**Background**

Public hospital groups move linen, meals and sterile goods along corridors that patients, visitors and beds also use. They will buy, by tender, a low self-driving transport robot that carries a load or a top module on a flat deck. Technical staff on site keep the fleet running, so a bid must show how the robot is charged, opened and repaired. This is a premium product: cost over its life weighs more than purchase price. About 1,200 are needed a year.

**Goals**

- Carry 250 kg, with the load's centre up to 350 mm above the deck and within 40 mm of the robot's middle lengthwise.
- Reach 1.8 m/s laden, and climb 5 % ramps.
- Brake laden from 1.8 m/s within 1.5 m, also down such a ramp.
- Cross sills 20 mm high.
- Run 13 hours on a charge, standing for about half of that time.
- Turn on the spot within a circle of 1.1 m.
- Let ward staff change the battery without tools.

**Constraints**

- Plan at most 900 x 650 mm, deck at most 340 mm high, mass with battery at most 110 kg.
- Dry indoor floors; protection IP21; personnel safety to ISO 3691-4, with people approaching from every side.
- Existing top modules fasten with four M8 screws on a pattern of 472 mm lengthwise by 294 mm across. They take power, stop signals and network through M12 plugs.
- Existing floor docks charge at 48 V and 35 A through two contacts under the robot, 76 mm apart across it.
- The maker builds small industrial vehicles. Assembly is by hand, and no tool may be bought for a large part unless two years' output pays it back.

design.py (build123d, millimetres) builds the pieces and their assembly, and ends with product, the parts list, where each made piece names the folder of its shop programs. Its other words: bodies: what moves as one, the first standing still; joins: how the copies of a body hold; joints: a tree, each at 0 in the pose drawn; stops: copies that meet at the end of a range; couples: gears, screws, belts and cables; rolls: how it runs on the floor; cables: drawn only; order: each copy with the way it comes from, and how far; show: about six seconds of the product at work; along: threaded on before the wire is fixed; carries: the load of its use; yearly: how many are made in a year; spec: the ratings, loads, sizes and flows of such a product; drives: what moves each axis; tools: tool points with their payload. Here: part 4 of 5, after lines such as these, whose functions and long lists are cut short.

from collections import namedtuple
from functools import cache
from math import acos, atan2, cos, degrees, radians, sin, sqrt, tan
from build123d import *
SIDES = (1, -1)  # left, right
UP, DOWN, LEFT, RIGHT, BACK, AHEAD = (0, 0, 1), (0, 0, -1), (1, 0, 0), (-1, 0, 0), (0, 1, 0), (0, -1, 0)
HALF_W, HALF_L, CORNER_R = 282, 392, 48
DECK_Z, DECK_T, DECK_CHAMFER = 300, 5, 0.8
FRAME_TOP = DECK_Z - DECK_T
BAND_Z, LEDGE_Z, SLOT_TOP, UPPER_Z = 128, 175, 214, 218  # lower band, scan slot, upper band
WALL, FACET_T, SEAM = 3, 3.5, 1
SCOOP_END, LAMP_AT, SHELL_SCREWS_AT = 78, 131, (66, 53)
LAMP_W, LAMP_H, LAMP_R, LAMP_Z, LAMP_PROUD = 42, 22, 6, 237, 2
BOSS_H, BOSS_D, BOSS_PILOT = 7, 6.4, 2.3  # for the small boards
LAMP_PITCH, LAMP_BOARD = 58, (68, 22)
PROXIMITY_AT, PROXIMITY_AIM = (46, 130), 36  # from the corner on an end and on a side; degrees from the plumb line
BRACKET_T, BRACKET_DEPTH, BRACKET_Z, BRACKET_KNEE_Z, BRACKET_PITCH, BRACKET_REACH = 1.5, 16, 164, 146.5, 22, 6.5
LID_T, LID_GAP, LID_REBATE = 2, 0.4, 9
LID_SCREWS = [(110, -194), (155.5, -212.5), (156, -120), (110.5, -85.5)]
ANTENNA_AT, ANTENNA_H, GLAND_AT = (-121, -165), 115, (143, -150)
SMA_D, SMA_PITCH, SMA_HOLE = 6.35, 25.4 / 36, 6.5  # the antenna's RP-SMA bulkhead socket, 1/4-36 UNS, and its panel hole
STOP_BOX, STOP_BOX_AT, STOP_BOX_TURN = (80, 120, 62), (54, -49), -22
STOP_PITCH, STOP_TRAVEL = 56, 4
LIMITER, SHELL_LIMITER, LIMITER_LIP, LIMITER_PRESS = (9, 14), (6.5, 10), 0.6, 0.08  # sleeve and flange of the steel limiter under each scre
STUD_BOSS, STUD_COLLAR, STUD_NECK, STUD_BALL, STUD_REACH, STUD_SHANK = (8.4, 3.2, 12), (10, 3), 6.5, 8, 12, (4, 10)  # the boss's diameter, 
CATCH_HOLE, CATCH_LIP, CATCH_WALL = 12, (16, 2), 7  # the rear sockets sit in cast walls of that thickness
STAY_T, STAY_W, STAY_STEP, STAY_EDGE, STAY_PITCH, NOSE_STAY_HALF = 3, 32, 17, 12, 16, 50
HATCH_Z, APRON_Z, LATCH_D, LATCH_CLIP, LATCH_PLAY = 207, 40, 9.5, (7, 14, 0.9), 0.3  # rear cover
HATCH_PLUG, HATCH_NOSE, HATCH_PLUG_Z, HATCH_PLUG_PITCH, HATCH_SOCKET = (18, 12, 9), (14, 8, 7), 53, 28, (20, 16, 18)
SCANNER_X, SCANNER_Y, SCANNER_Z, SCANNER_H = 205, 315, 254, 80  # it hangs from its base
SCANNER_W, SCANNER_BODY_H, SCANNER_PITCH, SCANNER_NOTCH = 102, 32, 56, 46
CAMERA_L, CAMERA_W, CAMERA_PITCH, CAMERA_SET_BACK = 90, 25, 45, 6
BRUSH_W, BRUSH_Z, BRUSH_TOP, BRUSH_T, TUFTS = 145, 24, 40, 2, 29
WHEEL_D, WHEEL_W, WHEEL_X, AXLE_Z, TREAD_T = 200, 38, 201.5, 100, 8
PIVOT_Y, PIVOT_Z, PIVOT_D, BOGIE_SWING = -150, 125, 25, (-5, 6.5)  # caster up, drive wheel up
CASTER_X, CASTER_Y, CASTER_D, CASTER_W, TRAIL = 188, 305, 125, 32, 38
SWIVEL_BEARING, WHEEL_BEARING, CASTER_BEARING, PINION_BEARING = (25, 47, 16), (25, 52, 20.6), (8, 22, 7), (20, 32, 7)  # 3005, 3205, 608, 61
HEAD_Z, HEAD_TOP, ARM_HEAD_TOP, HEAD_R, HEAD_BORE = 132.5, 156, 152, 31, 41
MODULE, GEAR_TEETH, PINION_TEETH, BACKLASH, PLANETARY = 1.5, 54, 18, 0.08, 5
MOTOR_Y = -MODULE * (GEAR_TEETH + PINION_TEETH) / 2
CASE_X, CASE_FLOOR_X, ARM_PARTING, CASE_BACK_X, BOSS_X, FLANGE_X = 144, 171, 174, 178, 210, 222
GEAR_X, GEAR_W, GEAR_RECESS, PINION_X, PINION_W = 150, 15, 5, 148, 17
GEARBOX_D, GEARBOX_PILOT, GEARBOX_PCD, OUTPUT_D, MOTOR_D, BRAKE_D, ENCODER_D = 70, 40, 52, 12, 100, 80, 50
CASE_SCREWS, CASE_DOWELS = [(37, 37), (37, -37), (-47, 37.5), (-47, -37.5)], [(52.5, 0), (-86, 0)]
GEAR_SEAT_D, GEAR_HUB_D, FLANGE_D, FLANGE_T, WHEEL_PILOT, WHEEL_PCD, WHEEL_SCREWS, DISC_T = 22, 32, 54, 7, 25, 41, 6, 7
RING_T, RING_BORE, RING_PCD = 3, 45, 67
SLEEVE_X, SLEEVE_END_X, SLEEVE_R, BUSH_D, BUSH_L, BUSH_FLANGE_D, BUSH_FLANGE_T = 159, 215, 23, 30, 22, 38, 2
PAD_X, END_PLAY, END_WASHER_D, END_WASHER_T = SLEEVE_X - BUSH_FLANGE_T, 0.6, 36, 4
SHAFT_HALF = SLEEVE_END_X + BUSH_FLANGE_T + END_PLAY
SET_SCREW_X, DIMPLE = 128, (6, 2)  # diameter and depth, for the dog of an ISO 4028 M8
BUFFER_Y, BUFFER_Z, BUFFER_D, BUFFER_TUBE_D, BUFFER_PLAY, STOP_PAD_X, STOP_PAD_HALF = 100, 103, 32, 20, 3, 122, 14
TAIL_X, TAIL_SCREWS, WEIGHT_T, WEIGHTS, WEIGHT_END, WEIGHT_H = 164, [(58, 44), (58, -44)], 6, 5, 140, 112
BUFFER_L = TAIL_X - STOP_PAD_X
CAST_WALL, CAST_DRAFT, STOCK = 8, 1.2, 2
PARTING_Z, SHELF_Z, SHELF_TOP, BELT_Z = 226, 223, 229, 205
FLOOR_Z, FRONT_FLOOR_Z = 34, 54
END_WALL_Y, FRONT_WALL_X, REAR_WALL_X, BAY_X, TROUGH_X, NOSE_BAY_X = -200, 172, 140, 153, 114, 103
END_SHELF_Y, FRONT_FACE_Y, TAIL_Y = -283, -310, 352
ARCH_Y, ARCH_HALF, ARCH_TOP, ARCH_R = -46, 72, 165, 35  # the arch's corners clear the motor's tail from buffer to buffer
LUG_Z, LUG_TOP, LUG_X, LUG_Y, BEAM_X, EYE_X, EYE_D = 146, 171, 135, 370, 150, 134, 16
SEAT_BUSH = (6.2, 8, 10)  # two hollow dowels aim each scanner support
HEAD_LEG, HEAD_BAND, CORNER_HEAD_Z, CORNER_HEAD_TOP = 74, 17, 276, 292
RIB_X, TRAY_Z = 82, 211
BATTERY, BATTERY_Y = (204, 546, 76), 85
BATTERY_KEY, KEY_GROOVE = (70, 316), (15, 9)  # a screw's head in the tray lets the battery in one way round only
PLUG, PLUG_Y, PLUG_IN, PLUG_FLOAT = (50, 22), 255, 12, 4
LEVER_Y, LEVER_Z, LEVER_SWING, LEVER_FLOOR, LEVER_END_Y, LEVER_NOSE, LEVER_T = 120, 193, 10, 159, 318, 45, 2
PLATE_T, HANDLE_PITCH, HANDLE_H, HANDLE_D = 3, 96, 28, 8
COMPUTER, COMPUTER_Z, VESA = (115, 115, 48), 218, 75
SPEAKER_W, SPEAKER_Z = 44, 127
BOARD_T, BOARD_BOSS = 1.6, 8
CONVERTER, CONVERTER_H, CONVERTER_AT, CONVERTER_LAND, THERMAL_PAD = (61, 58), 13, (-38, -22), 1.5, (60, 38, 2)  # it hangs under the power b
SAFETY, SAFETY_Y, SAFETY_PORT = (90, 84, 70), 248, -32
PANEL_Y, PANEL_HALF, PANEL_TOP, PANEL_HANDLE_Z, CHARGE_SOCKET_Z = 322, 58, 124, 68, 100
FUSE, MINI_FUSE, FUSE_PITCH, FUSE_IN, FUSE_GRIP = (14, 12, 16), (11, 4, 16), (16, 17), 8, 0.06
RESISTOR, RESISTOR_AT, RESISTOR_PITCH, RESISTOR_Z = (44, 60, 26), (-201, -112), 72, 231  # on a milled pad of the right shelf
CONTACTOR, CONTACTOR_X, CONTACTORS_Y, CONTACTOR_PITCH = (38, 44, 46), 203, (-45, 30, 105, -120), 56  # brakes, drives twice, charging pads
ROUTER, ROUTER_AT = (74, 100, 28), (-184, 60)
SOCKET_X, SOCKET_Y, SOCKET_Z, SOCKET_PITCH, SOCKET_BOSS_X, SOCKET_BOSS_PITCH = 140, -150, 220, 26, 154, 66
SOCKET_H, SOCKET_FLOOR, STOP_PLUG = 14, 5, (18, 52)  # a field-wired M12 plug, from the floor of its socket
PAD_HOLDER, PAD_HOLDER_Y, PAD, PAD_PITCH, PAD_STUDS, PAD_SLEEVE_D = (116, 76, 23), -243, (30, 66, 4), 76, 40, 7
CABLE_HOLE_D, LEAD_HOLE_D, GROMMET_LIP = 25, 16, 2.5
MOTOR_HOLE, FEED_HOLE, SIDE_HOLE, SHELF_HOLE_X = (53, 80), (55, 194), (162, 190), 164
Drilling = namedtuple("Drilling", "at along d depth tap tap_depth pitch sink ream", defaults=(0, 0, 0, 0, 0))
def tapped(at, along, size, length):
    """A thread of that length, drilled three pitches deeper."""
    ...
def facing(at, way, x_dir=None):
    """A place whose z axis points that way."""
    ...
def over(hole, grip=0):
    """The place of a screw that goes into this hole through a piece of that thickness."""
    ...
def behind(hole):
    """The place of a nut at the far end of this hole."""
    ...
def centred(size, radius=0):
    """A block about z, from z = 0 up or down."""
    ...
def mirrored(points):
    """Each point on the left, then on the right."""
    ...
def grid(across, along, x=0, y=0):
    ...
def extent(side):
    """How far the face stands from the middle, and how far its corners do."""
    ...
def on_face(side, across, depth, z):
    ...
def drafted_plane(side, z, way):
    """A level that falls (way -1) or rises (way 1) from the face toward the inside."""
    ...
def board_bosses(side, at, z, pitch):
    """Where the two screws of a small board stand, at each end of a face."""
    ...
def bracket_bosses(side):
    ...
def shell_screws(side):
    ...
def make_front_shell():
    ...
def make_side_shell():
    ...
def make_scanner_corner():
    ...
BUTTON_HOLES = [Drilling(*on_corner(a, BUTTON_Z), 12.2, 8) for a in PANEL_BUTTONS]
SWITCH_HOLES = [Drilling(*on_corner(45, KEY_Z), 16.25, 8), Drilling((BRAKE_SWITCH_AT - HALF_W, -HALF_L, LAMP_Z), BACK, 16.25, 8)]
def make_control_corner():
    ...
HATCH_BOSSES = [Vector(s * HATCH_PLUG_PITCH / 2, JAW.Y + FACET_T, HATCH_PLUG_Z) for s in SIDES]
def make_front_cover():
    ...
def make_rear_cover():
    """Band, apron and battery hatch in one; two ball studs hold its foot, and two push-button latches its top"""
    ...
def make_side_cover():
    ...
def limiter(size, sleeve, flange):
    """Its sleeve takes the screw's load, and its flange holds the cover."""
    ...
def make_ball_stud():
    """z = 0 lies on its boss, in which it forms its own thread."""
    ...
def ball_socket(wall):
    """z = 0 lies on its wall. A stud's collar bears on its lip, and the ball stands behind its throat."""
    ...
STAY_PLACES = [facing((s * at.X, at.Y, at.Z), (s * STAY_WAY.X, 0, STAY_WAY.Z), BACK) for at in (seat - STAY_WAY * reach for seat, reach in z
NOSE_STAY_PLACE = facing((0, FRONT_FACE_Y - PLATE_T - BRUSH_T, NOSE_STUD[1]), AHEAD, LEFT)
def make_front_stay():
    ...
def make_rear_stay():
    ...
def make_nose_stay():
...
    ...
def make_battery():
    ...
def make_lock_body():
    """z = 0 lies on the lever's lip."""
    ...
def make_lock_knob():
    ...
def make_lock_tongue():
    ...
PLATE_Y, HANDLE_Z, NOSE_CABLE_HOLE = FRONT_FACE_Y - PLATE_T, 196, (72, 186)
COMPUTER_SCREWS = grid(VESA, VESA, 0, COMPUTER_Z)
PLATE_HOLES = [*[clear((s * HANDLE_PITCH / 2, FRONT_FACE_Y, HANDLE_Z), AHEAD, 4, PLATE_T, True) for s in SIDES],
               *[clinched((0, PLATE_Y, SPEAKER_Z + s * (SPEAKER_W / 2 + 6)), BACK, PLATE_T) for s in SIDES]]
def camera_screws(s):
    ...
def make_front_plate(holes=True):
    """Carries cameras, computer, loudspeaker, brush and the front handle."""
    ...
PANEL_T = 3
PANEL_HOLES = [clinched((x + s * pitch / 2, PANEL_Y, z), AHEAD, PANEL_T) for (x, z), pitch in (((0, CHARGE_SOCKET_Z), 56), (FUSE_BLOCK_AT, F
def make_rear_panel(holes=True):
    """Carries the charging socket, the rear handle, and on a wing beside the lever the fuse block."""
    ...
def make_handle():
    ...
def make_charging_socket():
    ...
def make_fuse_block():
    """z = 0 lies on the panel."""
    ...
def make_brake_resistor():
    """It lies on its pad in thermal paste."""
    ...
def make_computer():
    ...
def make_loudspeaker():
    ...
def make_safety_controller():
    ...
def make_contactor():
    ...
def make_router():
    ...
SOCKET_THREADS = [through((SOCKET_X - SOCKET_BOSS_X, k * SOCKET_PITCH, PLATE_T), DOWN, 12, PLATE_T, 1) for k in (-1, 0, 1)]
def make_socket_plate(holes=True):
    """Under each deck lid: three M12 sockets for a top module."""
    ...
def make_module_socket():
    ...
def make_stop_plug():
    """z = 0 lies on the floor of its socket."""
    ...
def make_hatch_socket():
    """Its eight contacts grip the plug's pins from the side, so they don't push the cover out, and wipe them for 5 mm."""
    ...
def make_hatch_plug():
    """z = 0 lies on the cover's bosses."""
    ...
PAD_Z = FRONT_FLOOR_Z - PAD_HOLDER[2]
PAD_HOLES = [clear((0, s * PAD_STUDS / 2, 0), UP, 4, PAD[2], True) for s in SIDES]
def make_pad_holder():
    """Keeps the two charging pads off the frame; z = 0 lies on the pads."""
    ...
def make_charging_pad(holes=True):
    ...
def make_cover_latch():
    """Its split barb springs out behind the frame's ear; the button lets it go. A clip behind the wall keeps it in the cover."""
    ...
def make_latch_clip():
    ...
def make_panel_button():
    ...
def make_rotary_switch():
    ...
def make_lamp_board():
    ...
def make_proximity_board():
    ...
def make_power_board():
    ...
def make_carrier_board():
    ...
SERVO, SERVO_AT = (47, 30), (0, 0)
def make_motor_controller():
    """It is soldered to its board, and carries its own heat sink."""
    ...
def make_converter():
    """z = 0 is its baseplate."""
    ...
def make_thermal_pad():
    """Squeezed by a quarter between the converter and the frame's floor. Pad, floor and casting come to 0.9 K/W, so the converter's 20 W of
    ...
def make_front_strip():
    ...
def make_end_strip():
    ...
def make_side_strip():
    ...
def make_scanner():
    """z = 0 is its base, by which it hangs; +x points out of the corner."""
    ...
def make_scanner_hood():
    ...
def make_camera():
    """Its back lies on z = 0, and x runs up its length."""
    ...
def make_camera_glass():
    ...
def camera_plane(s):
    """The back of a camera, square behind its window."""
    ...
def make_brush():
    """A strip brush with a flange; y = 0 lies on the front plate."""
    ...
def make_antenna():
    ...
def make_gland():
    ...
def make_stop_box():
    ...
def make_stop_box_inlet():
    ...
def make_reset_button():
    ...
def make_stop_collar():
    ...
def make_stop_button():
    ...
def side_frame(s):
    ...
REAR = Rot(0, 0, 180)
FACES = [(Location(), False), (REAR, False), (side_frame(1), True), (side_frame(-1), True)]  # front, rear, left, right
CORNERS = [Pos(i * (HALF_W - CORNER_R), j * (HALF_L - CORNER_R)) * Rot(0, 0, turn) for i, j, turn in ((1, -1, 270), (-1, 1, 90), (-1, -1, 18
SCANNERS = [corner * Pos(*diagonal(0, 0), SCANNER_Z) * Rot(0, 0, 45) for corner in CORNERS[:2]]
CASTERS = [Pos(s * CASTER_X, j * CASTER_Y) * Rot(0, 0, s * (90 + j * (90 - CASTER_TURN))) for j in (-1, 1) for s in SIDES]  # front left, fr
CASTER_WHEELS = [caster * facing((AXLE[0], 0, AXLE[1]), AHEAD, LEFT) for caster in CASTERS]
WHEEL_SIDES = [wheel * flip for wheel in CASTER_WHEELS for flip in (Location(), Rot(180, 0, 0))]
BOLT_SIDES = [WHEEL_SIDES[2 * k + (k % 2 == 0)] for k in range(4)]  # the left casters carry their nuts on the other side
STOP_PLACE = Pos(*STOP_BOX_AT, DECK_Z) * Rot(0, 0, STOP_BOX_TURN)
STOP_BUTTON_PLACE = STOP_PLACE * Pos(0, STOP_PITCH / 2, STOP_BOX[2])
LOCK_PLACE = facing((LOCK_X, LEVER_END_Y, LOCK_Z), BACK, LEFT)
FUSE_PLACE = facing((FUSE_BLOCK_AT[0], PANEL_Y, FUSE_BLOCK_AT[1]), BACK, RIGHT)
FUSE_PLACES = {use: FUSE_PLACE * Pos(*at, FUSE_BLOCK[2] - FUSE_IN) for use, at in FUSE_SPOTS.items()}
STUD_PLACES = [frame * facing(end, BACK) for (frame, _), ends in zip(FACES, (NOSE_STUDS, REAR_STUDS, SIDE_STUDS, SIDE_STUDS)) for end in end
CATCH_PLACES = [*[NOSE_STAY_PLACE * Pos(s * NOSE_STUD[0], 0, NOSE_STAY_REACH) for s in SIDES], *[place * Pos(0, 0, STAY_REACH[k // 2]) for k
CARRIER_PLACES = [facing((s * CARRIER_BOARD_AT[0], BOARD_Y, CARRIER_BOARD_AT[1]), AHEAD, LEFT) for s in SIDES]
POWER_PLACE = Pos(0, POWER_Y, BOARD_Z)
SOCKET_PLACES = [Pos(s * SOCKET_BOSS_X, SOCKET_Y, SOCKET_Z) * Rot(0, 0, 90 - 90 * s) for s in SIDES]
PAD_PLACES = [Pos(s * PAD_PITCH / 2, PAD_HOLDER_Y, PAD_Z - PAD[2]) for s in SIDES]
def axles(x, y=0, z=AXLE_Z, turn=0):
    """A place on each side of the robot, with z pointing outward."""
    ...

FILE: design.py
def pinions(x):
    return axles(x, MOTOR_Y, turn=180 / PINION_TEETH)


def at_corners(at, depth, z, way):
    """Both ends of each face, so far from its corners."""
    return [frame * facing(on_face(side, s * (extent(side)[1] - at), depth, z), way, LEFT) for frame, side in FACES for s in SIDES]


def board_screws(at, z, pitch):
    return [frame * facing(p + Vector(0, BOSS_H + BOARD_T, 0), BACK) for frame, side in FACES for p in board_bosses(side, at, z, pitch)]


BRACKETS = [frame * Pos(on_face(side, s * (extent(side)[1] - PROXIMITY_AT[side]), BRACKET_DEPTH, BRACKET_KNEE_Z)) for frame, side in FACES for s in SIDES]
HATCH_PLUG_PLACE = REAR * facing((0, HATCH_BOSSES[0].Y + BOSS_H, HATCH_PLUG_Z), BACK, LEFT)
STOP_PLUG_PLACE = Pos(SOCKET_X, SOCKET_Y, SOCKET_Z + PLATE_T + SOCKET_FLOOR)


def under_floor(side, z, way=1):
    """Where a status strip sticks to the ceiling of the scan slot."""
    return drafted_plane(side, z, way).location * Pos(0, 36, 0) * Rot(180, 0, 0)


def in_holes(name, grip):
    return [over(hole, grip) for hole in FRAME_HOLES[name]]


def grommet_places():
    """End wall, motor arches, side walls and shelves. Each lip meets its drafted wall at one edge."""
    lean, lip = tan(radians(CAST_DRAFT)), CABLE_HOLE_D / 2 + GROMMET_LIP
    spots = [*[((x, END_WALL_Y + (PARTING_Z - z - lip) * lean, z), AHEAD) for x, z in (MOTOR_HOLE, FEED_HOLE)],
             ((MOTOR_HOLE[0], ARCH_Y - ARCH_HALF - CAST_WALL + (MOTOR_HOLE[1] - lip - FLOOR_Z + 10) * lean, MOTOR_HOLE[1]), AHEAD),
             ((TROUGH_X - CAST_WALL - (PARTING_Z - SIDE_HOLE[1] + lip) * lean, *SIDE_HOLE), RIGHT), ((SHELF_HOLE_X, SIDE_HOLE[0], SHELF_TOP), UP)]
    return [facing((s * x, y, z), (s * way[0], *way[1:])) for (x, y, z), way in spots for s in SIDES]


LEAD_PLACES = [*[Pos(s * PAD_PITCH / 2, PAD_HOLDER_Y - PAD_STUDS / 2, END_SHELF_TOP) for s in SIDES], *[facing((x, PLATE_Y, z), AHEAD) for x, z in mirrored([NOSE_CABLE_HOLE])]]


def nut_depth(flats):
    """A flat nut meets the inside of the control corner with its edges."""
    return CORNER_R - sqrt((CORNER_R - WALL) ** 2 - (flats / 2) ** 2)


def on_panel(hole, depth=0):
    return REAR * facing(Vector(hole.at) + Vector(hole.along) * depth, Vector(hole.along) * (1 if depth else -1), UP)


if __name__ == "__main__":
    arm_screws = {use: [h for s in SIDES for h in arm_holes(s)[use]] for use in arm_holes(1)}
    frame, support, corner_arm, bumper, lens = make_frame(), make_scanner_support(), make_corner_arm(), make_bumper(), make_lamp_lens()
    side_shell, side_cover, fork, guard, kingpin = make_side_shell(), make_side_cover(), make_caster_fork(), make_foot_guard(), make_kingpin()

    core, tread, thread_guard, carrier, bush = make_caster_core(), make_caster_tread(), make_thread_guard(), make_caster_carrier(), make_pivot_bush()
    wheel_shaft, wheel_gear, pinion, gear_cover, weight = make_wheel_shaft(), make_wheel_gear(), make_pinion(), make_gear_cover(), make_traction_weight()
    guard_sleeve, lamp_board, proximity_board, socket, contactor = make_guard_sleeve(), make_lamp_board(), make_proximity_board(), make_module_socket(), make_contactor()
    bracket, front_stay, rear_stay, stud = make_sensor_bracket(), make_front_stay(), make_rear_stay(), make_ball_stud()
    assembly = Compound(children=[
        Location() * frame,  # Frame-1
        facing((0, PIVOT_Y, PIVOT_Z), LEFT, UP) * make_cross_shaft(),  # Cross shaft-1
        *[Pos(s * SET_SCREW_X, PIVOT_Y, PIVOT_Z + PIVOT_D / 2 - DIMPLE[1] - 0.15 + 16) * make_set_screw() for s in SIDES],  # Shaft set screw
        *[p * make_buffer() for p in in_holes("buffer", 0)],  # Buffer
        *[p * ring(10.2, BUFFER_TUBE_D, BUFFER_L) for p in in_holes("buffer", 0)],  # Buffer tube
        *[p * cap_screw(10, 60) for p in in_holes("buffer", BUFFER_L)],  # Buffer screw
        *[p * grommet(CABLE_HOLE_D, 10) for p in grommet_places()],  # Grommet
        *[p * grommet(LEAD_HOLE_D, 8) for p in LEAD_PLACES],  # Lead grommet
        *[p * make_end_washer() for p in axles(SHAFT_HALF, PIVOT_Y, PIVOT_Z) + axles(GEAR_X + GEAR_RECESS - END_WASHER_T)],  # End washer
        *[p * button_screw(8, 20) for p in axles(SHAFT_HALF + END_WASHER_T, PIVOT_Y, PIVOT_Z) + [a * Rot(180, 0, 0) for a in axles(GEAR_X + GEAR_RECESS - END_WASHER_T)]],  # End screw
        Location() * make_left_arm(),  # Left arm-1
        Location() * make_right_arm(),  # Right arm-1
        *[p * bush for p in axles(SLEEVE_X, PIVOT_Y, PIVOT_Z) + [a * Rot(180, 0, 0) for a in axles(SLEEVE_END_X, PIVOT_Y, PIVOT_Z)]],  # Pivot bush
        *[p * inner_ring(WHEEL_BEARING) for p in axles(BEARING_X)],  # Wheel bearing inner
        *[p * outer_ring(WHEEL_BEARING) for p in axles(BEARING_X)],  # Wheel bearing outer
        *[p * make_bearing_ring() for p in axles(BOSS_X)],  # Bearing ring
        *[over(h, RING_T) * sunk_screw(4, 10) for h in arm_screws["ring"]],  # Ring screw
        *[p * wheel_shaft for p in axles(FLANGE_X)],  # Wheel shaft
        *[p * Pos(GEAR_SEAT_D / 2 - GEAR_KEY_DEEP, 0, GEAR_KEY_AT) * shaft_key(*GEAR_KEY) for p in axles(FLANGE_X)],  # Gear key
        *[p * wheel_gear for p in axles(GEAR_X)],  # Wheel gear
        *[p * make_wheel_rim() for p in axles(WHEEL_X)],  # Wheel rim
        *[p * make_drive_tread() for p in axles(WHEEL_X)],  # Drive tread
        *[p * Pos(*at) * cap_screw(6, 14) for p in axles(FLANGE_X + DISC_T) for at in WHEEL_BOLTS],  # Wheel screw
        *[p * gear_cover for p in axles(COVER_X)],  # Gear cover
        *[over(h, DOWEL[1] / 2) * Rot(180, 0, 0) * dowel(*DOWEL) for h in arm_screws["dowel"]],  # Case dowel
        *[p * Pos(*at) * cap_screw(6, 40) for p in axles(SPOT_X) for at in CASE_SCREWS],  # Case screw
        *[p * Pos(*at) * sunk_screw(5, 16) for p in axles(CASE_X, MOTOR_Y) for at in GEARBOX_SCREWS],  # Gearbox screw
        *[p * make_gearbox() for p in axles(COVER_X, MOTOR_Y)],  # Gearbox
        *[p * make_gearbox_output() for p in pinions(COVER_X)],  # Gearbox output
        *[p * make_motor_stator() for p in axles(COVER_X, MOTOR_Y)],  # Motor stator
        *[p * make_motor_rotor() for p in axles(COVER_X, MOTOR_Y)],  # Motor rotor
        *[p * make_brake() for p in axles(COVER_X, MOTOR_Y)],  # Brake
        *[p * make_encoder() for p in axles(COVER_X, MOTOR_Y)],  # Encoder
        *[p * inner_ring(PINION_BEARING) for p in axles(CASE_FLOOR_X, MOTOR_Y)],  # Pinion bearing inner
        *[p * outer_ring(PINION_BEARING) for p in axles(CASE_FLOOR_X, MOTOR_Y)],  # Pinion bearing outer
        *[p * pinion for p in pinions(PINION_X)],  # Pinion
        *[p * Pos(OUTPUT_D / 2 - PINION_KEY_DEEP, 0, OUTPUT_KEY_AT) * shaft_key(*PINION_KEY) for p in pinions(COVER_X)],  # Pinion key
        *[p * ring(4.3, 16, 1.2) for p in pinions(PINION_END_X)],  # Pinion washer
        *[p * button_screw(4, 10) for p in pinions(PINION_END_X + 1.2)],  # Pinion screw
        *[p * weight for s in range(2) for k in range(1, WEIGHTS + 1) for p in [axles(TAIL_X - k * WEIGHT_T)[s]]],  # Traction weight
        *[over(h, WEIGHTS * WEIGHT_T) * cap_screw(8, 45) for h in arm_screws["tail"]],  # Weight screw
        *[p * fork for p in CASTERS],  # Caster fork
        *[p * guard for p in CASTERS],  # Foot guard
        *[p * Pos(0, 0, FORK_TOP) * kingpin for p in CASTERS],  # Kingpin
        *[p * Pos(0, 0, HEAD_Z) * inner_ring(SWIVEL_BEARING) for p in CASTERS],  # Swivel bearing inner
        *[p * Pos(0, 0, HEAD_Z) * outer_ring(SWIVEL_BEARING) for p in CASTERS],  # Swivel bearing outer
        *[p * Pos(0, 0, SWIVEL_TOP) * make_circlip() for p in CASTERS],  # Circlip
        *[p * core for p in CASTER_WHEELS],  # Caster core
        *[p * tread for p in CASTER_WHEELS],  # Caster tread
        *[p * Pos(0, 0, -BEARING_SPAN) * make_axle_spacer() for p in CASTER_WHEELS],  # Axle spacer
        *[p * Pos(0, 0, BEARING_SPAN) * inner_ring(CASTER_BEARING) for p in WHEEL_SIDES],  # Caster bearing inner
        *[p * Pos(0, 0, BEARING_SPAN) * outer_ring(CASTER_BEARING) for p in WHEEL_SIDES],  # Caster bearing outer
        *[p * Pos(0, 0, CASTER_W / 2) * thread_guard for p in WHEEL_SIDES],  # Thread guard
        *[p * Pos(0, 0, CASTER_W / 2) * guard_sleeve for p in WHEEL_SIDES],  # Guard sleeve
        *[p * Pos(0, 0, GUARD_HALF) * hex_bolt(8, 65, 13, 5.3) for p in BOLT_SIDES],  # Axle bolt
        *[p * Rot(180, 0, 0) * Pos(0, 0, GUARD_HALF) * nut(8, 13, 6.8, 2.4) for p in BOLT_SIDES],  # Axle nut
        *[Pos(s * CASTER_X, CASTER_Y) * Rot(0, 0, 90 - 90 * s) * carrier for s in SIDES],  # Caster carrier
        *[p * sunk_screw(8, 35) for p in in_holes("carrier", 0)],  # Carrier screw
        Pos(0, PAD_HOLDER_Y, PAD_Z) * make_pad_holder(),  # Pad holder-1
        *[p * make_charging_pad() for p in PAD_PLACES],  # Charging pad
        *[p * over(h) * sunk_screw(4, 16) for p in PAD_PLACES for h in PAD_HOLES],  # Pad screw
        *[p * behind(h) * ring(4.3, PAD_SLEEVE_D, WALL) for p in PAD_PLACES for h in PAD_HOLES],  # Pad sleeve
        *[p * behind(h) * Pos(0, 0, WALL) * ring(4.3, 9, 0.8) for p in PAD_PLACES for h in PAD_HOLES],  # Pad washer
        *[p * behind(h) * Pos(0, 0, WALL + 0.8) * nut(4, 7, 3.2, 1.8) for p in PAD_PLACES for h in PAD_HOLES],  # Pad nut
        *[p * tapping_screw(4.2, 19) for p in in_holes("pad holder", 0)],  # Holder screw
        POWER_PLACE * make_power_board(),  # Power board-1
        POWER_PLACE * Pos(*CONVERTER_AT, -CONVERTER_H) * make_converter(),  # Converter-1
        POWER_PLACE * Pos(*CONVERTER_AT, FLOOR_TOP - BOARD_Z) * make_thermal_pad(),  # Thermal pad-1
        *[POWER_PLACE * Pos(*p, BOARD_T) * cap_screw(3, 20) for p in CONVERTER_SCREWS],  # Converter screw
        *[p * make_carrier_board() for p in CARRIER_PLACES],  # Carrier board
        *[p * Pos(*SERVO_AT, BOARD_T) * make_motor_controller() for p in CARRIER_PLACES],  # Motor controller
        *[p * cap_screw(3, 8) for p in in_holes("power board", BOARD_T) + in_holes("carrier board", BOARD_T)],  # Board screw
        Pos(0, SAFETY_Y, FLOOR_TOP) * make_safety_controller(),  # Safety controller-1
        *[Pos(CONTACTOR_X, y, SHELF_TOP) * contactor for y in CONTACTORS_Y],  # Contactor
        Pos(*ROUTER_AT, SHELF_TOP) * make_router(),  # Router-1
        Pos(*RESISTOR_AT, RESISTOR_Z) * make_brake_resistor(),  # Brake resistor-1
        *[p * make_socket_plate() for p in SOCKET_PLACES],  # Socket plate
        *[p * over(h) * socket for p in SOCKET_PLACES for h in SOCKET_THREADS],  # Module socket
        *[p * button_screw(4, 8) for use in ("safety", "contactor", "router", "socket plate", "hatch socket", "resistor") for p in in_holes(use, 3)],  # Unit screw
        Pos(0, HATCH_SOCKET_Y, FLOOR_TOP) * make_hatch_socket(),  # Hatch socket-1
        STOP_PLUG_PLACE * make_stop_plug(),  # Stop plug-1
        Location() * make_rear_panel(),  # Rear panel-1
        *[p * button_screw(5, 10) for p in in_holes("rear panel", PANEL_T)],  # Panel screw
        facing((0, PANEL_Y, CHARGE_SOCKET_Z), BACK, LEFT) * make_charging_socket(),  # Charging socket-1
        FUSE_PLACE * make_fuse_block(),  # Fuse block-1
        FUSE_PLACES["drives"] * centred(FUSE, 1),  # Drive fuse-1
        FUSE_PLACES["pads"] * centred(FUSE, 1),  # Pad fuse-1
        FUSE_PLACES["socket"] * centred(FUSE, 1),  # Charger fuse-1
        FUSE_PLACES["converter"] * centred(MINI_FUSE, 1),  # Converter fuse-1
        *[over(h, 3) * button_screw(4, 8) for h in PANEL_HOLES],  # Socket screw
        *[facing(at, way, LEFT) * make_handle() for at, way in (((0, PLATE_Y, HANDLE_Z), AHEAD), ((0, PANEL_Y, PANEL_HANDLE_Z), BACK))],  # Handle
        *[over(h) * sunk_screw(4, 10) for h in PLATE_HOLES[:2]],  # Front handle screw
        *[facing((s * HANDLE_PITCH / 2, PANEL_Y - PANEL_T, PANEL_HANDLE_Z), AHEAD) * button_screw(4, 10) for s in SIDES],  # Rear handle screw
        Location() * make_front_plate(),  # Front plate-1
        Pos(0, PLATE_Y) * make_brush(),  # Brush-1
        *[over(h, PLATE_T + (BRUSH_T + STAY_T) * (h.at[2] < LUG_Z)) * button_screw(5, 16) for h in FRAME_HOLES["front plate"]],  # Plate screw
        facing((0, FRONT_FACE_Y, COMPUTER_Z), BACK, LEFT) * make_computer(),  # Computer-1
        *[facing((x, PLATE_Y, z), AHEAD) * button_screw(4, 10) for x, z in COMPUTER_SCREWS],  # Computer screw
        facing((0, PLATE_Y, SPEAKER_Z), AHEAD, LEFT) * make_loudspeaker(),  # Loudspeaker-1
        *[over(h, 3) * button_screw(4, 8) for h in PLATE_HOLES[2:]],  # Speaker screw
        *[camera_plane(s).location * make_camera() for s in SIDES],  # Camera
        *[camera_plane(s).location * make_camera_glass() for s in SIDES],  # Camera glass
        *[facing(p - camera_plane(s).z_dir * PLATE_T, -camera_plane(s).z_dir) * cap_screw(3, 6) for s in SIDES for p in camera_screws(s)],  # Camera screw
        Location() * make_battery_tray(),  # Battery tray-1
        *[over(h) * sunk_screw(4, 10) for h in TRAY_HOLES[:8]],  # Tray screw
        Pos(*BATTERY_KEY, TRAY_TOP) * cap_screw(8, 16),  # Key screw-1
        facing((*BATTERY_KEY, TRAY_Z), DOWN) * nut(8, 13, 6.8, 2.4),  # Key nut-1
        Location() * make_lever_hanger(),  # Lever hanger-1
        *[over(h) * sunk_screw(4, 8) for h in TRAY_HOLES[8:]],  # Hanger screw
        Location() * make_battery_lever(),  # Battery lever-1
        *[over(h) * make_lever_screw() for h in HANGER_HOLES[4:]],  # Lever screw
        *[behind(h) * nut(6, 10, 5.2, 1.8) for h in HANGER_HOLES[4:]],  # Lever nut
        *[behind(h) * make_clinch_nut() for h in HANGER_HOLES[:4] + PLUG_HOLES + PLATE_HOLES[2:] + PANEL_HOLES],  # Clinch nut
        Pos(0, PLUG_Y, LEVER_FLOOR + LEVER_T) * make_battery_plug(),  # Battery plug-1
        *[over(h, 3) * button_screw(4, 8) for h in PLUG_HOLES],  # Plug screw
        LOCK_PLACE * make_lock_body(),  # Lock body-1
        LOCK_PLACE * make_lock_knob(),  # Lock knob-1
        LOCK_PLACE * make_lock_tongue(),  # Lock tongue-1
        LOCK_PLACE * facing((0, 0, TONGUE_BACK), DOWN) * cap_screw(4, 8),  # Tongue screw-1
        *[p * nut(16, 19, 3) for p in [LOCK_PLACE * Pos(0, 0, -LEVER_T - 3), on_panel(SWITCH_HOLES[0], nut_depth(19)), on_panel(SWITCH_HOLES[1], WALL)]],  # Switch nut
        Pos(0, BATTERY_Y, TRAY_TOP) * make_battery(),  # Battery-1
        *[p * support for p in CORNERS[:2]],  # Scanner support
        *[p * corner_arm for p in CORNERS[2:]],  # Corner arm
        *[p * ring(*SEAT_BUSH) for p in in_holes("seat bush", -BUSH_DEEP)],  # Seat bush
        *[p * cap_screw(6, 45) for p in in_holes("seat", CORNER_HEAD_TOP - SCANNER_Z - SEAT_BORE[1])],  # Corner screw
        *[p * make_scanner() for p in SCANNERS],  # Scanner
        *[p * make_scanner_hood() for p in SCANNERS],  # Scanner hood
        *[p * Pos(*at, SCANNER_Z + SUPPORT_T) * cap_screw(5, 12) for p in CORNERS[:2] for at in SCANNER_SCREWS],  # Scanner screw
        Location() * make_front_shell(),  # Front shell-1
        REAR * make_scanner_corner(),  # Scanner corner-1
        REAR * make_control_corner(),  # Control corner-1
        *[side_frame(s) * side_shell for s in SIDES],  # Side shell
        *[face * facing(p, AHEAD) * Pos(0, 0, -WALL) * limiter(4, *SHELL_LIMITER) for face, side in FACES for p in shell_screws(side)],  # Shell limiter
        *[face * facing(p, AHEAD) * Pos(0, 0, LIMITER_LIP) * button_screw(4, 10) for face, side in FACES for p in shell_screws(side)],  # Shell screw
        *[p * lens for p in at_corners(LAMP_AT, 0, LAMP_Z, AHEAD)],  # Lamp lens
        *[p * lamp_board for p in at_corners(LAMP_AT, WALL + BOSS_H + BOARD_T, LAMP_Z, AHEAD)],  # Lamp board
        *[p * tapping_screw(3, 8) for p in board_screws(LAMP_AT, LAMP_Z, LAMP_PITCH)],  # Lamp screw
        *[on_panel(h) * make_panel_button() for h in BUTTON_HOLES],  # Panel button
        *[on_panel(h, nut_depth(14)) * nut(12, 14, 2.5) for h in BUTTON_HOLES],  # Button nut
        on_panel(SWITCH_HOLES[0]) * make_rotary_switch(),  # Key switch-1
        on_panel(SWITCH_HOLES[1]) * make_rotary_switch(),  # Brake switch-1
        under_floor(False, UPPER_Z) * make_front_strip(),  # Front strip-1
        REAR * under_floor(False, HATCH_Z, -1) * make_end_strip(),  # End strip-1
        *[side_frame(s) * under_floor(True, UPPER_Z) * make_side_strip() for s in SIDES],  # Side strip
        *[p * bumper for p in CORNERS],  # Bumper
        Pos(0, 0, FRAME_TOP) * make_deck(),  # Deck-1
        *[p * sunk_screw(8, 25) for p in in_holes("deck", DECK_T)],  # Deck screw
        Pos(0, 0, DECK_Z - LID_T) * make_left_lid(),  # Left lid-1
        Pos(0, 0, DECK_Z - LID_T) * make_right_lid(),  # Right lid-1
        *[Pos(*p, DECK_Z) * sunk_screw(3, 5) for p in mirrored(LID_SCREWS)],  # Lid screw
        Pos(*ANTENNA_AT, DECK_Z) * make_antenna(),  # Antenna-1
        Pos(*GLAND_AT, DECK_Z) * make_gland(),  # Gland-1
        facing((*ANTENNA_AT, DECK_Z - LID_T), DOWN) * nut(SMA_D, 8, 2),  # Antenna nut-1
        facing((*GLAND_AT, DECK_Z - LID_T), DOWN) * nut(10, 13, 3),  # Gland nut-1
        STOP_PLACE * make_stop_box(),  # Stop box-1
        STOP_PLACE * Pos(0, -STOP_BOX[1] / 2) * make_stop_box_inlet(),  # Stop box inlet-1
        STOP_PLACE * Pos(0, -STOP_PITCH / 2, STOP_BOX[2]) * make_reset_button(),  # Reset button-1
        STOP_BUTTON_PLACE * make_stop_collar(),  # Stop collar-1
        STOP_BUTTON_PLACE * make_stop_button(),  # Stop button-1
        Location() * make_front_cover(),  # Front cover-1
        REAR * make_rear_cover(),  # Rear cover-1
        *[side_frame(s) * side_cover for s in SIDES],  # Side cover
        *[p * limiter(6, *LIMITER) for p in in_holes("front cover", PLATE_T) + in_holes("side cover", 0)],  # Limiter
        *[p * button_screw(6, 16) for p in in_holes("front cover", PLATE_T + WALL + LIMITER_LIP) + in_holes("side cover", WALL + LIMITER_LIP)],  # Cover screw
        *[p * front_stay for p in STAY_PLACES[:2]],  # Front stay
        *[p * rear_stay for p in STAY_PLACES[2:]],  # Rear stay
        *[p * button_screw(5, 10) for p in in_holes("stay", STAY_T)],  # Stay screw
        NOSE_STAY_PLACE * make_nose_stay(),  # Nose stay-1

        *[p * ball_socket(STAY_T) for p in CATCH_PLACES],  # Stay socket
        *[p * ball_socket(CATCH_WALL) for p in in_holes("catch", 0)],  # Tail socket
        *[p * stud for p in STUD_PLACES],  # Ball stud
        *[p * make_cover_latch() for p in in_holes("latch", WALL + LATCH_CLIP[2])],  # Cover latch
        *[facing(h.at, BACK, UP) * make_latch_clip() for h in FRAME_HOLES["latch"]],  # Latch clip
        HATCH_PLUG_PLACE * make_hatch_plug(),  # Hatch plug-1
        *[HATCH_PLUG_PLACE * Pos(s * HATCH_PLUG_PITCH / 2, 0, 2) * tapping_screw(3, 8) for s in SIDES],  # Hatch screw
        *[p * bracket for p in BRACKETS],  # Sensor bracket
        *[frame * facing(p + Vector(0, BRACKET_DEPTH - WALL + BRACKET_T, 0), BACK) * tapping_screw(3, 8) for frame, side in FACES for p in bracket_bosses(side)],  # Bracket screw
        *[p * SENSOR_PLACE * proximity_board for p in BRACKETS],  # Proximity board
        *[p * over(h, BOARD_T) * button_screw(3, 5) for p in BRACKETS for h in SENSOR_THREADS],  # Proximity screw
    ])


# ================================================================ The product
def some(name, *numbers):
    return [f"{name}-{n}" for n in numbers]


def run(name, count, group=0):
    """The copies of one group, where each group has that many."""
    return some(name, *range(group * count + 1, (group + 1) * count + 1))


def each(number, *names):
    return [f"{name}-{number}" for name in names]


def female(holes):
    return [{"male": False, "d": h.tap, "pitch": h.pitch, "from": list(h.at), "to": list(Vector(h.at) + Vector(h.along) * h.tap_depth)} for h in holes if h.tap]


def thread(male, d, pitch, z):
    return [{"male": male, "d": d, "pitch": pitch, "from": [0, 0, 0], "to": [0, 0, z]}]


def made(name, material, finish, **more):
    return {name: {"folder": name.lower().replace(" ", "_"), "material": material, "finish": finish, **more}}


def unit(name, finish, grams, material=None, **more):
    return {"bought": name, "finish": finish, "grams": grams, **({"material": material} if material else {}), **more}


GREY, BLACK, DARK = "#59626a plastic", "black plastic", "black paint"
GEARMOTOR = "planetary gearbox 5:1 with brushless servo motor 48 V 500 W 1.7 Nm, Hall sensors, spring brake 24 V 2 Nm and encoder with a second, safety-rated output"
BUFFER, HATCH = "rubber bush 32x30 bonded on a steel tube 10x20x42", "blind-mate pin and socket connector with 1 mm of float, 8 poles 24 V 2 A"
SCANNER, CAMERA = "safety laser scanner 275 deg with Ethernet 24 V 4 W", "depth camera 90 x 25 x 25 USB 5 V 2 W"
STOP_STATION, LOCK = "emergency stop station with reset button, 2 NC contacts 24 V", "vibration-proof quarter-turn latch M16 with two flats, push-to-turn wing knob that locks at both ends"
PIECES = {
    **made("Frame", "aluminium A356", "#2a2b2d paint"), **made("Scanner support", "aluminium A356", "aluminium"), **made("Corner arm", "aluminium A356", "aluminium"),
    **made("Left arm", "ductile iron", DARK), **made("Right arm", "ductile iron", DARK), **made("Cross shaft", "hardened shaft steel", "steel"),
    **made("Pivot bush", "phosphor bronze", "bronze"), **made("End washer", "mild steel S235", "zinc steel"), **made("Bearing ring", "mild steel S235", "zinc steel"),
    **made("Wheel shaft", "alloy steel 42CrMo4", "steel"), **made("Wheel gear", "alloy steel 42CrMo4", "steel"), **made("Pinion", "alloy steel 42CrMo4", "steel"),
    **made("Gear cover", "aluminium 6061-T6", "aluminium"), **made("Wheel rim", "aluminium A356", "aluminium"), **made("Drive tread", "TPU", "#303234 plastic"),
    **made("Traction weight", "mild steel S235", "zinc steel"), **made("Caster carrier", "aluminium 6061-T6", "aluminium"),
    **made("Caster fork", "structural steel S355", DARK), **made("Foot guard", "steel DC01", DARK), **made("Kingpin", "structural steel S355", DARK),
    **made("Caster core", "PA6-GF30", BLACK), **made("Caster tread", "TPU", "#6f757b plastic"), **made("Thread guard", "PA6-GF30", BLACK), **made("Axle spacer", "free-cutting steel 11SMnPb30", "zinc steel"),
    **made("Guard sleeve", "free-cutting steel 11SMnPb30", "zinc steel"), **made("Pad holder", "PA6-GF30 V0", BLACK), **made("Charging pad", "copper", "nickel"),
    **made("Power board", "FR4", "green"), **made("Carrier board", "FR4", "green"), **made("Lamp board", "FR4", "white"), **made("Proximity board", "FR4", "green"),
    **made("Socket plate", "aluminium 5052-H32", "aluminium"), **made("Rear panel", "aluminium 5052-H32", "aluminium"), **made("Front plate", "aluminium 5052-H32", DARK),
    **made("Sensor bracket", "galvanised steel DX51D", "zinc steel"), **made("Battery tray", "aluminium 5052-H32", "aluminium"), **made("Lever hanger", "steel DC01", "zinc steel"), **made("Battery lever", "steel DC01", "red paint"),
    **made("Front stay", "galvanised steel DX51D", "zinc steel"), **made("Rear stay", "galvanised steel DX51D", "zinc steel"), **made("Nose stay", "galvanised steel DX51D", "zinc steel"),
    **{k: v for name in ("Front shell", "Side shell", "Scanner corner", "Control corner", "Front cover", "Rear cover", "Side cover") for k, v in made(name, "PC-ABS", GREY).items()},
    **made("Bumper", "PC-ABS", "#1c1c1e plastic"), **made("Lamp lens", "PC", "white plastic"),
    **made("Deck", "aluminium 6061-T6", "aluminium"), **made("Left lid", "aluminium 6061-T6", "aluminium"), **made("Right lid", "aluminium 6061-T6", "aluminium"),
    "Gearbox": unit(GEARMOTOR, "blackened steel", 750, "steel", threads=female([tapped((*p, 0), DOWN, 5, 11) for p in GEARBOX_SCREWS])),
    "Gearbox output": unit(GEARMOTOR, "steel", 420, "steel", threads=female([tapped((0, 0, OUTPUT_END), DOWN, 4, 12)])),
    "Motor stator": unit(GEARMOTOR, DARK, 1750, "aluminium"), "Motor rotor": unit(GEARMOTOR, "steel", 850, "steel"),
    "Brake": unit(GEARMOTOR, "zinc steel", 620, "steel"), "Encoder": unit(GEARMOTOR, BLACK, 40, "plastic"),
    **{f"{name} bearing {part}": unit(f"sealed double-row ball bearing {number}-2RS", "steel", grams, "bearing steel 100Cr6")
       for name, number, weights in (("Wheel", 3205, (50, 130)), ("Swivel", 3005, (35, 85))) for part, grams in zip(("inner", "outer"), weights)},
    **{f"Pinion bearing {part}": unit("sealed ball bearing 61804-2RS", "steel", grams, "bearing steel 100Cr6") for part, grams in (("inner", 6), ("outer", 12))},
    "Caster bearing inner": {"bought": "BEARING 608"}, "Caster bearing outer": {"bought": "BEARING 608"},
    "Circlip": unit("circlip DIN 471 25x1.2", "blackened steel", 1.9, "spring steel"), "Latch clip": unit("retaining washer DIN 6799 7", "blackened steel", 0.5, "spring steel"),
    "Seat bush": unit("hollow dowel 6.2x8x10", "steel", 1.6, "steel"),
    "Shaft set screw": unit("dog-point set screw ISO 4028 M8x16", "blackened steel", 4, "steel", threads=thread(True, 8, 1.25, -11)),
    "Gear key": unit("parallel key DIN 6885 A 6x6x22", "steel", 6, "steel"), "Pinion key": unit("parallel key DIN 6885 A 4x4x25", "steel", 3, "steel"),
    "Pinion washer": unit("large washer 4.3x16x1.2", "zinc steel", 2, "steel"),
    "Buffer": unit(BUFFER, "black rubber", 17), "Buffer tube": unit(BUFFER, "zinc steel", 77, "steel"),
    "Grommet": unit("rubber sleeve grommet for a 25 mm hole", "black rubber", 2), "Lead grommet": unit("rubber sleeve grommet for a 16 mm hole", "black rubber", 1),
    "Pad sleeve": unit("spacer 4.3x7x3", "brass", 0.6, "brass"),
    "Battery": unit("lithium NMC battery 48 V 50 Ah with protection circuit, thermistor and 80 A fuse", "#25272a paint", 14500, "aluminium"),
    "Battery plug": unit("battery plug 2 x 100 A with CAN contacts and 2 mm of sprung float", "blue plastic", 110, "plastic"),
    "Lock body": unit(LOCK, "chrome", 22, "zinc", threads=thread(True, 16, 1, -16)), "Lock knob": unit(LOCK, BLACK, 14, "zinc", threads=female([tapped((0, 0, TONGUE_BACK + 0.3), UP, 4, 9.7)])),
    "Lock tongue": unit("cam 28 mm with a 6 mm square hole", "zinc steel", 9, "steel"),
    "Lever screw": unit("shoulder screw M6x11, shoulder 8x3", "steel", 8, "steel", threads=thread(True, 6, 1, -11)),
    "Switch nut": unit("panel nut M16x1", "zinc steel", 3, "brass", threads=thread(False, 16, 1, 3)),
    "Button nut": unit("panel nut M12x0.75", "zinc steel", 1, "brass", threads=thread(False, 12, 0.75, 2.5)),
    "Gland nut": unit("panel nut M10x1", "nickel", 2, "brass", threads=thread(False, 10, 1, 3)), "Antenna nut": unit("panel nut 1/4-36 UNS", "nickel", 0.5, "brass", threads=thread(False, SMA_D, SMA_PITCH, 2)),
    "Panel button": unit("lit push button 12 mm 24 V", "stainless steel", 8, threads=thread(True, 12, 0.75, -11)),
    "Key switch": unit("three-position key switch 16 mm 24 V", "chrome", 25, threads=thread(True, 16, 1, -12)),
    "Brake switch": unit("two-pole rotary selector switch 16 mm 24 V 3 A", BLACK, 20, threads=thread(True, 16, 1, -12)),
    "Converter": unit("half-brick DC-DC converter module 48 V to 24 V 200 W, cooled through its baseplate", "aluminium", 105, "aluminium"),
    "Thermal pad": unit("self-adhesive soft thermal gap pad 60x38x2, 3 W/mK", "grey rubber", 13, "silicone"),
    "Brake resistor": unit("thick-film braking resistor 2.2 ohm, 600 W on a heat sink", BLACK, 100, "plastic"),
    "Fuse block": unit("panel fuse block 58 V 100 A with a common feed, for three cartridge fuses and a mini blade fuse", BLACK, 60, "plastic"),
    **{f"{name} fuse": unit(f"low-profile cartridge fuse 58 V {amps} A", f"{colour} plastic", 4, "plastic") for name, amps, colour in (("Drive", 60, "yellow"), ("Pad", 60, "yellow"), ("Charger", 30, "#e58fb0"))},
    "Converter fuse": unit("mini blade fuse 58 V 7.5 A", "#6b4226 plastic", 1, "plastic"),
    "Motor controller": unit("servo controller module 48 V 30 A with torque-off inputs, logic supply input and heat sink", "black paint", 70, "aluminium"),
    "Safety controller": unit("safety controller with two encoder inputs, speed monitor and Ethernet 24 V 6 W", "yellow plastic", 620, "plastic"),
    "Contactor": unit("DC contactor 48 V 80 A with mirror contact, coil 24 V 2 W", BLACK, 210, "plastic"),
    "Router": unit("dual-band wireless router with 5 ports 24 V 5 W", "white plastic", 220, "plastic"),
    "Computer": unit("fanless computer with inertial sensor 24 V 25 W", "dark grey paint", 1100, "aluminium", threads=female([tapped((*p, 0), UP, 4, 9) for p in grid(VESA, VESA)])),
    "Loudspeaker": unit("loudspeaker 8 ohm 3 W", BLACK, 60, "plastic"),
    "Module socket": unit("M12 panel socket", "nickel", 18, "brass", threads=thread(True, 12, 1, -10) + female([Drilling((0, 0, SOCKET_H), DOWN, 12, 0, 12, SOCKET_H - SOCKET_FLOOR, 1)])),
    "Stop plug": unit("field-wired M12 plug, 8 poles", BLACK, 25, "plastic", threads=thread(True, 12, 1, SOCKET_H - SOCKET_FLOOR)),
    "Hatch socket": unit(HATCH, BLACK, 10, "plastic"), "Hatch plug": unit(HATCH, BLACK, 4, "plastic"),
    "Charging socket": unit("charging socket 2 x 50 A", "#6b4226 plastic", 70, "plastic"),
    "Handle": unit("bow handle 96 mm M4", "stainless steel", 50, "stainless steel 304", threads=female([tapped((s * HANDLE_PITCH / 2, 0, 0), UP, 4, 10) for s in SIDES])),
    "Brush": unit("strip brush 145 mm with flange", BLACK, 45),
    "Camera": unit(CAMERA, "aluminium", 68, "aluminium", threads=female([tapped((s * CAMERA_PITCH / 2, 0, 0), UP, 3, 4) for s in SIDES])), "Camera glass": unit(CAMERA, BLACK, 4, "glass"),
    "Scanner": unit(SCANNER, "yellow paint", 560, "aluminium", threads=female([tapped((*p, 0), DOWN, 5, 9) for p in grid(SCANNER_PITCH, SCANNER_PITCH)])), "Scanner hood": unit(SCANNER, "#0c0c0e plastic", 110, "PC"),
    "Front strip": unit("self-adhesive RGB LED strip 270 mm 24 V 2.6 W", "#19b4f0 plastic", 6),
    "End strip": unit("self-adhesive RGB LED strip 210 mm 24 V 2 W", "#19b4f0 plastic", 5), "Side strip": unit("self-adhesive RGB LED strip 420 mm 24 V 4 W", "#19b4f0 plastic", 10),
    "Antenna": unit("rod antenna 2.4 / 5 GHz on an RP-SMA bulkhead socket", BLACK, 14, threads=thread(True, SMA_D, SMA_PITCH, -7)),
    "Gland": unit("cable gland M10x1", "dark grey plastic", 5, "PA6", threads=thread(True, 10, 1, -7)),
    "Stop box": unit(STOP_STATION, "#f2d318 plastic", 190, "PC"), "Stop box inlet": unit(STOP_STATION, BLACK, 15, "PC"), "Reset button": unit(STOP_STATION, BLACK, 30, "PC"),
    "Stop collar": unit(STOP_STATION, "#d9b514 plastic", 40, "PC"), "Stop button": unit(STOP_STATION, "#e03a30 plastic", 20, "PC"),
    "Limiter": unit("knurled compression limiter 6.6x9x3 with a 14 mm flange", "blackened steel", 1.3, "steel"),  # its knurl isn't drawn
    "Shell limiter": unit("knurled compression limiter 4.5x6.5x3 with a 10 mm flange", "blackened steel", 0.7, "steel"),
    "Ball stud": unit("ball stud 8 mm with a thread-forming shank 4x10", "zinc steel", 6, "steel", threads=thread(True, STUD_SHANK[0], -1.8, -STUD_SHANK[1])),
    **{name: unit(f"rubber socket for an 8 mm ball stud, 12 mm hole in a {wall} mm wall, 80 N pull-off", "black rubber", 1, "rubber EPDM") for name, wall in (("Stay socket", STAY_T), ("Tail socket", CATCH_WALL))},
    "Cover latch": unit("push-button snap latch 8 mm", "white plastic", 2, "acetal (POM)"),
    **{name: {"bought": size} for size, names in {
        "ISO2338 6x16": ["Case dowel"], "ISO10511 M4": ["Pad nut"], "ISO7040 M6": ["Lever nut"], "ISO7040 M8": ["Axle nut", "Key nut"], "ISO7089 M4": ["Pad washer"], "CLINCH M4": ["Clinch nut"],
        "ISO4762 M3x6": ["Camera screw"], "ISO4762 M3x8": ["Board screw"], "ISO4762 M3x20": ["Converter screw"], "ISO4762 M4x8": ["Tongue screw"], "ISO4762 M5x12": ["Scanner screw"], "ISO4762 M6x14": ["Wheel screw"],
        "ISO4762 M6x40": ["Case screw"], "ISO4762 M6x45": ["Corner screw"], "ISO4762 M8x16": ["Key screw"], "ISO4762 M8x45": ["Weight screw"], "ISO4762 M10x60": ["Buffer screw"],
        "ISO7380 M3x5": ["Proximity screw"], "ISO7380 M4x8": ["Socket screw", "Speaker screw", "Plug screw", "Unit screw"], "ISO7380 M4x10": ["Pinion screw", "Rear handle screw", "Computer screw", "Shell screw"],
        "ISO7380 M5x10": ["Panel screw", "Stay screw"], "ISO7380 M5x16": ["Plate screw"], "ISO7380 M6x16": ["Cover screw"], "ISO7380 M8x20": ["End screw"], "ISO4017 M8x65": ["Axle bolt"],
        "ISO10642 M3x5": ["Lid screw"], "ISO10642 M4x8": ["Hanger screw"], "ISO10642 M4x10": ["Ring screw", "Front handle screw", "Tray screw"], "ISO10642 M4x16": ["Pad screw"],
        "ISO10642 M5x16": ["Gearbox screw"], "ISO10642 M8x25": ["Deck screw"], "ISO10642 M8x35": ["Carrier screw"],
        "TAPPING 3x8": ["Lamp screw", "Bracket screw", "Hatch screw"], "TAPPING 4.2x19": ["Holder screw"]}.items() for name in names}}

for name in ("Axle bolt", "Axle nut", "Cover screw"):
    PIECES[name]["finish"] = "blackened steel"

HANDS, CASTER_NAMES = ("left", "right"), ("front left", "front right", "rear left", "rear right")
BODIES, JOINTS, JOINS, COUPLES, STOPS, DRIVES = {"frame": ["Frame-1"]}, [], [], [], [], []


def hinge(name, on, at, axis, **more):
    JOINTS.append({"name": name, "type": "hinge", "on": on, "moves": name, "at": list(at), "axis": list(axis), **more})


for k, (hand, s) in enumerate(zip(HANDS, SIDES)):
    n, arm = k + 1, f"{hand.capitalize()} arm-1"
    BODIES[f"{hand} bogie"] = [arm, *some("Pivot bush", n, n + 2), *each(n, "Wheel bearing outer", "Bearing ring", "Gear cover", "Gearbox", "Motor stator", "Brake", "Encoder", "Swivel bearing outer", "Pinion bearing outer"),
                               *[c for name, count in (("Ring screw", 4), ("Case dowel", 2), ("Case screw", 4), ("Gearbox screw", 4), ("Traction weight", WEIGHTS), ("Weight screw", 2)) for c in run(name, count, k)]]
    BODIES[f"{hand} wheel"] = [*each(n, "Wheel shaft", "Wheel bearing inner", "Gear key", "Wheel gear", "Wheel rim", "Drive tread"), *each(n + 2, "End washer", "End screw"), *run("Wheel screw", WHEEL_SCREWS, k)]
    BODIES[f"{hand} pinion"] = each(n, "Gearbox output", "Pinion", "Pinion key", "Pinion washer", "Pinion screw", "Pinion bearing inner")
    BODIES[f"{hand} rotor"] = each(n, "Motor rotor")
    # The floor rocks the bogie: a 20 mm sill asks for 5.5 degrees under the drive wheel, and for 3 the other way under the caster
    hinge(f"{hand} bogie", "frame", (s * CASTER_X, PIVOT_Y, PIVOT_Z), LEFT, range=list(BOGIE_SWING), holds_by="load")
    hinge(f"{hand} wheel", f"{hand} bogie", (s * WHEEL_X, 0, AXLE_Z), LEFT)
    hinge(f"{hand} pinion", f"{hand} bogie", (s * COVER_X, MOTOR_Y, AXLE_Z), LEFT)
    hinge(f"{hand} rotor", f"{hand} bogie", (s * (COVER_X + MOTOR_FACE), MOTOR_Y, AXLE_Z), LEFT)
    STOPS += [{"joint": f"{hand} bogie", "at": angle, "between": [run("Traction weight", WEIGHTS, k)[WEIGHTS // 2], f"Buffer-{n}"]} for angle in BOGIE_SWING]
    COUPLES += [{"follows": f"{hand} pinion", "drive": f"{hand} wheel", "ratio": -GEAR_TEETH / PINION_TEETH, "between": each(n, "Pinion", "Wheel gear")},
                {"follows": f"{hand} rotor", "drive": f"{hand} pinion", "ratio": PLANETARY, "between": each(n, "Motor rotor", "Gearbox output"), "unit": True}]
    # 1.7 Nm rated and 4.5 peak at the motor, 15:1, 92 % through; 2,865 rpm give 2.0 m/s
    DRIVES.append({"joint": f"{hand} wheel", "by": each(n, "Motor stator", "Motor rotor"), "rated": 23, "peak": 62, "speed": 1146, "brake": True})
    JOINS += [[c, arm, "press"] for c in (*some("Pivot bush", n, n + 2), *run("Case dowel", 2, k), *each(n, "Wheel bearing outer", "Swivel bearing outer", "Pinion bearing outer"))]
    JOINS += [[*each(n, "Wheel bearing inner", "Wheel shaft"), "press"], [*each(n, "Drive tread", "Wheel rim"), "overmould"], [f"Swivel bearing outer-{n + 2}", f"Caster carrier-{n}", "press"],
              [*each(n, "Motor controller", "Carrier board"), "solder"], [*each(n, "Side strip", "Side shell"), "glue"], [f"Cover latch-{n}", "Frame-1", "snap"], [*each(n, "Latch clip", "Cover latch"), "snap"],
              [f"Limiter-{n}", "Front cover-1", "press"], *[[c, f"Side cover-{n}", "press"] for c in run("Limiter", 2, n)]]

for k, name in enumerate(CASTER_NAMES):
    n, wheel = k + 1, CASTER_WHEELS[k]
    BODIES[f"{name} swivel"] = [*each(n, "Caster fork", "Foot guard", "Kingpin", "Swivel bearing inner", "Circlip", "Axle spacer", "Axle bolt", "Axle nut"), *run("Caster bearing inner", 2, k), *run("Thread guard", 2, k), *run("Guard sleeve", 2, k)]
    BODIES[f"{name} caster"] = [*each(n, "Caster core", "Caster tread"), *run("Caster bearing outer", 2, k)]
    hinge(f"{name} swivel", f"{HANDS[k]} bogie" if k < 2 else "frame", CASTERS[k].position + Vector(0, 0, HEAD_Z), UP)
    hinge(f"{name} caster", f"{name} swivel", wheel.position, -wheel.z_axis.direction)
    # The kingpin is MAG welded in its chamfer under the crown, the foot guard along its cheeks; the fork is coated afterwards
    JOINS += [[*each(n, "Kingpin", "Caster fork"), "weld"], [*each(n, "Foot guard", "Caster fork"), "weld"], [*each(n, "Swivel bearing inner", "Kingpin"), "press"], [*each(n, "Circlip", "Kingpin"), "snap"],
              [*each(n, "Caster tread", "Caster core"), "overmould"], *[[c, f"Caster core-{n}", "press"] for c in run("Caster bearing outer", 2, k)],
              *[[*pair, "press"] for pair in zip(run("Thread guard", 2, k), run("Guard sleeve", 2, k))]]

BODIES["lever"] = [*each(1, "Battery lever", "Battery plug", "Lock body", "Switch nut"), *run("Plug screw", 2), *some("Clinch nut", 5, 6)]
BODIES["lock"], BODIES["stop button"] = each(1, "Lock knob", "Lock tongue", "Tongue screw"), ["Stop button-1"]
hinge("lever", "frame", (0, LEVER_Y, LEVER_Z), RIGHT, range=[0, LEVER_SWING], after={"lock": 90}, holds_by=["Lock tongue-1", "Lever hanger-1"])
hinge("lock", "lever", LOCK_PLACE.position, AHEAD, range=[0, 90], holds_by=["Lock knob-1", "Lock body-1"])
JOINTS.append({"name": "stop", "type": "slide", "on": "frame", "moves": "stop button", "at": list(STOP_BUTTON_PLACE.position), "axis": list(DOWN), "range": [0, STOP_TRAVEL], "holds_by": ["Stop button-1", "Stop collar-1"]})
STOPS += [{"joint": "lever", "at": 0, "between": ["Battery plug-1", "Battery-1"]}, {"joint": "lever", "at": LEVER_SWING, "between": ["Battery lever-1", "Battery tray-1"]},
          {"joint": "lock", "at": 0, "between": ["Lock tongue-1", "Lever hanger-1"]}]
# The battery lies in its tray, and the lever's bolts keep it from sliding out; the stop box stands loose on the deck
JOINS += [["Converter-1", "Power board-1", "solder"], ["Thermal pad-1", "Converter-1", "glue"], ["Front strip-1", "Front shell-1", "glue"], ["End strip-1", "Rear cover-1", "glue"], ["Battery-1", "Battery tray-1", "rests"], ["Stop box-1", "Deck-1", "rests"]]
JOINS += [[c, "Frame-1", "press"] for c in run("Grommet", 10) + run("Lead grommet", 2) + run("Seat bush", 4)] + [[c, "Front plate-1", "press"] for c in run("Lead grommet", 2, 1)]
JOINS += [[c, f"{sheet}-1", "press"] for k, sheet in enumerate(("Lever hanger", "Lever hanger", "Battery lever", "Front plate", "Rear panel", "Rear panel")) for c in run("Clinch nut", 2, k)]
FUSES, STAYS = each(1, "Drive fuse", "Pad fuse", "Charger fuse", "Converter fuse"), run("Front stay", 2) + run("Rear stay", 2)
SHELLS = ["Front shell-1", "Front shell-1", "Scanner corner-1", "Control corner-1", *run("Side shell", 2)]  # each takes the next two limiters
JOINS += [[c, "Fuse block-1", "press"] for c in FUSES] + [[c, shell, "press"] for k, shell in enumerate(SHELLS) for c in run("Shell limiter", 2, k)]
JOINS += [[*pair, "press"] for pair in zip(run("Stay socket", 6) + run("Tail socket", 2), ["Nose stay-1"] * 2 + STAYS + ["Frame-1"] * 2)]
JOINS += [[*pair, "snap"] for pair in zip(run("Ball stud", 8), run("Stay socket", 2) + some("Tail socket", 2, 1) + some("Stay socket", 5, 3, 4, 6))]


# ---- Order of assembly. Screws in tapped metal take medium thread-locker, and the swivel bearings retaining compound.
# No liquid locker comes near PC-ABS, which it would crack: shell, cover, deck and proximity screws have a dry nylon patch instead.
def put(copies, way=None, travel=30, **more):
    return {"put": [copies] if isinstance(copies, str) else list(copies), **({"from": [round(v, 6) for v in way], "travel": travel} if way is not None else {}), **more}


def group(name, *steps):
    return {"group": name, "steps": list(steps)}


def way_of(place, way=UP):
    return tuple((Location((0, 0, 0), place.orientation) * Pos(*way)).position)


def caster_steps(k):
    """Fork and wheel are built aside, and go into the swivel bearing from below."""
    n, out, back = k + 1, way_of(CASTER_WHEELS[k]), way_of(CASTER_WHEELS[k], DOWN)
    bearing = lambda i: each(2 * k + i, "Caster bearing outer", "Caster bearing inner")
    return [*[group(f"thread guard {i}", put(f"Guard sleeve-{i}"), put(f"Thread guard-{i}", way)) for i, way in ((2 * k + 1, out), (2 * k + 2, back))],
            group(f"caster wheel {n}", put(f"Caster core-{n}"), put(f"Caster tread-{n}", out, 40), put(bearing(1), out), put(f"Axle spacer-{n}", back, 40), put(bearing(2), back),
                  put(f"@thread guard {2 * k + 1}", out), put(f"@thread guard {2 * k + 2}", back)),
            group(f"caster {n}", put(f"Caster fork-{n}"), put(f"Kingpin-{n}", UP), put(f"Foot guard-{n}", way_of(CASTERS[k], LEFT), 100), put(f"@caster wheel {n}", way_of(CASTERS[k], RIGHT), 100),
                  put(f"Axle bolt-{n}", way_of(BOLT_SIDES[k]), 70), put(f"Axle nut-{n}", way_of(BOLT_SIDES[k], DOWN), 20))]


def swivel_steps(n):
    return [put(each(n, "Swivel bearing outer", "Swivel bearing inner"), DOWN), put(f"@caster {n}", DOWN, 50), put(f"Circlip-{n}", UP, 15)]
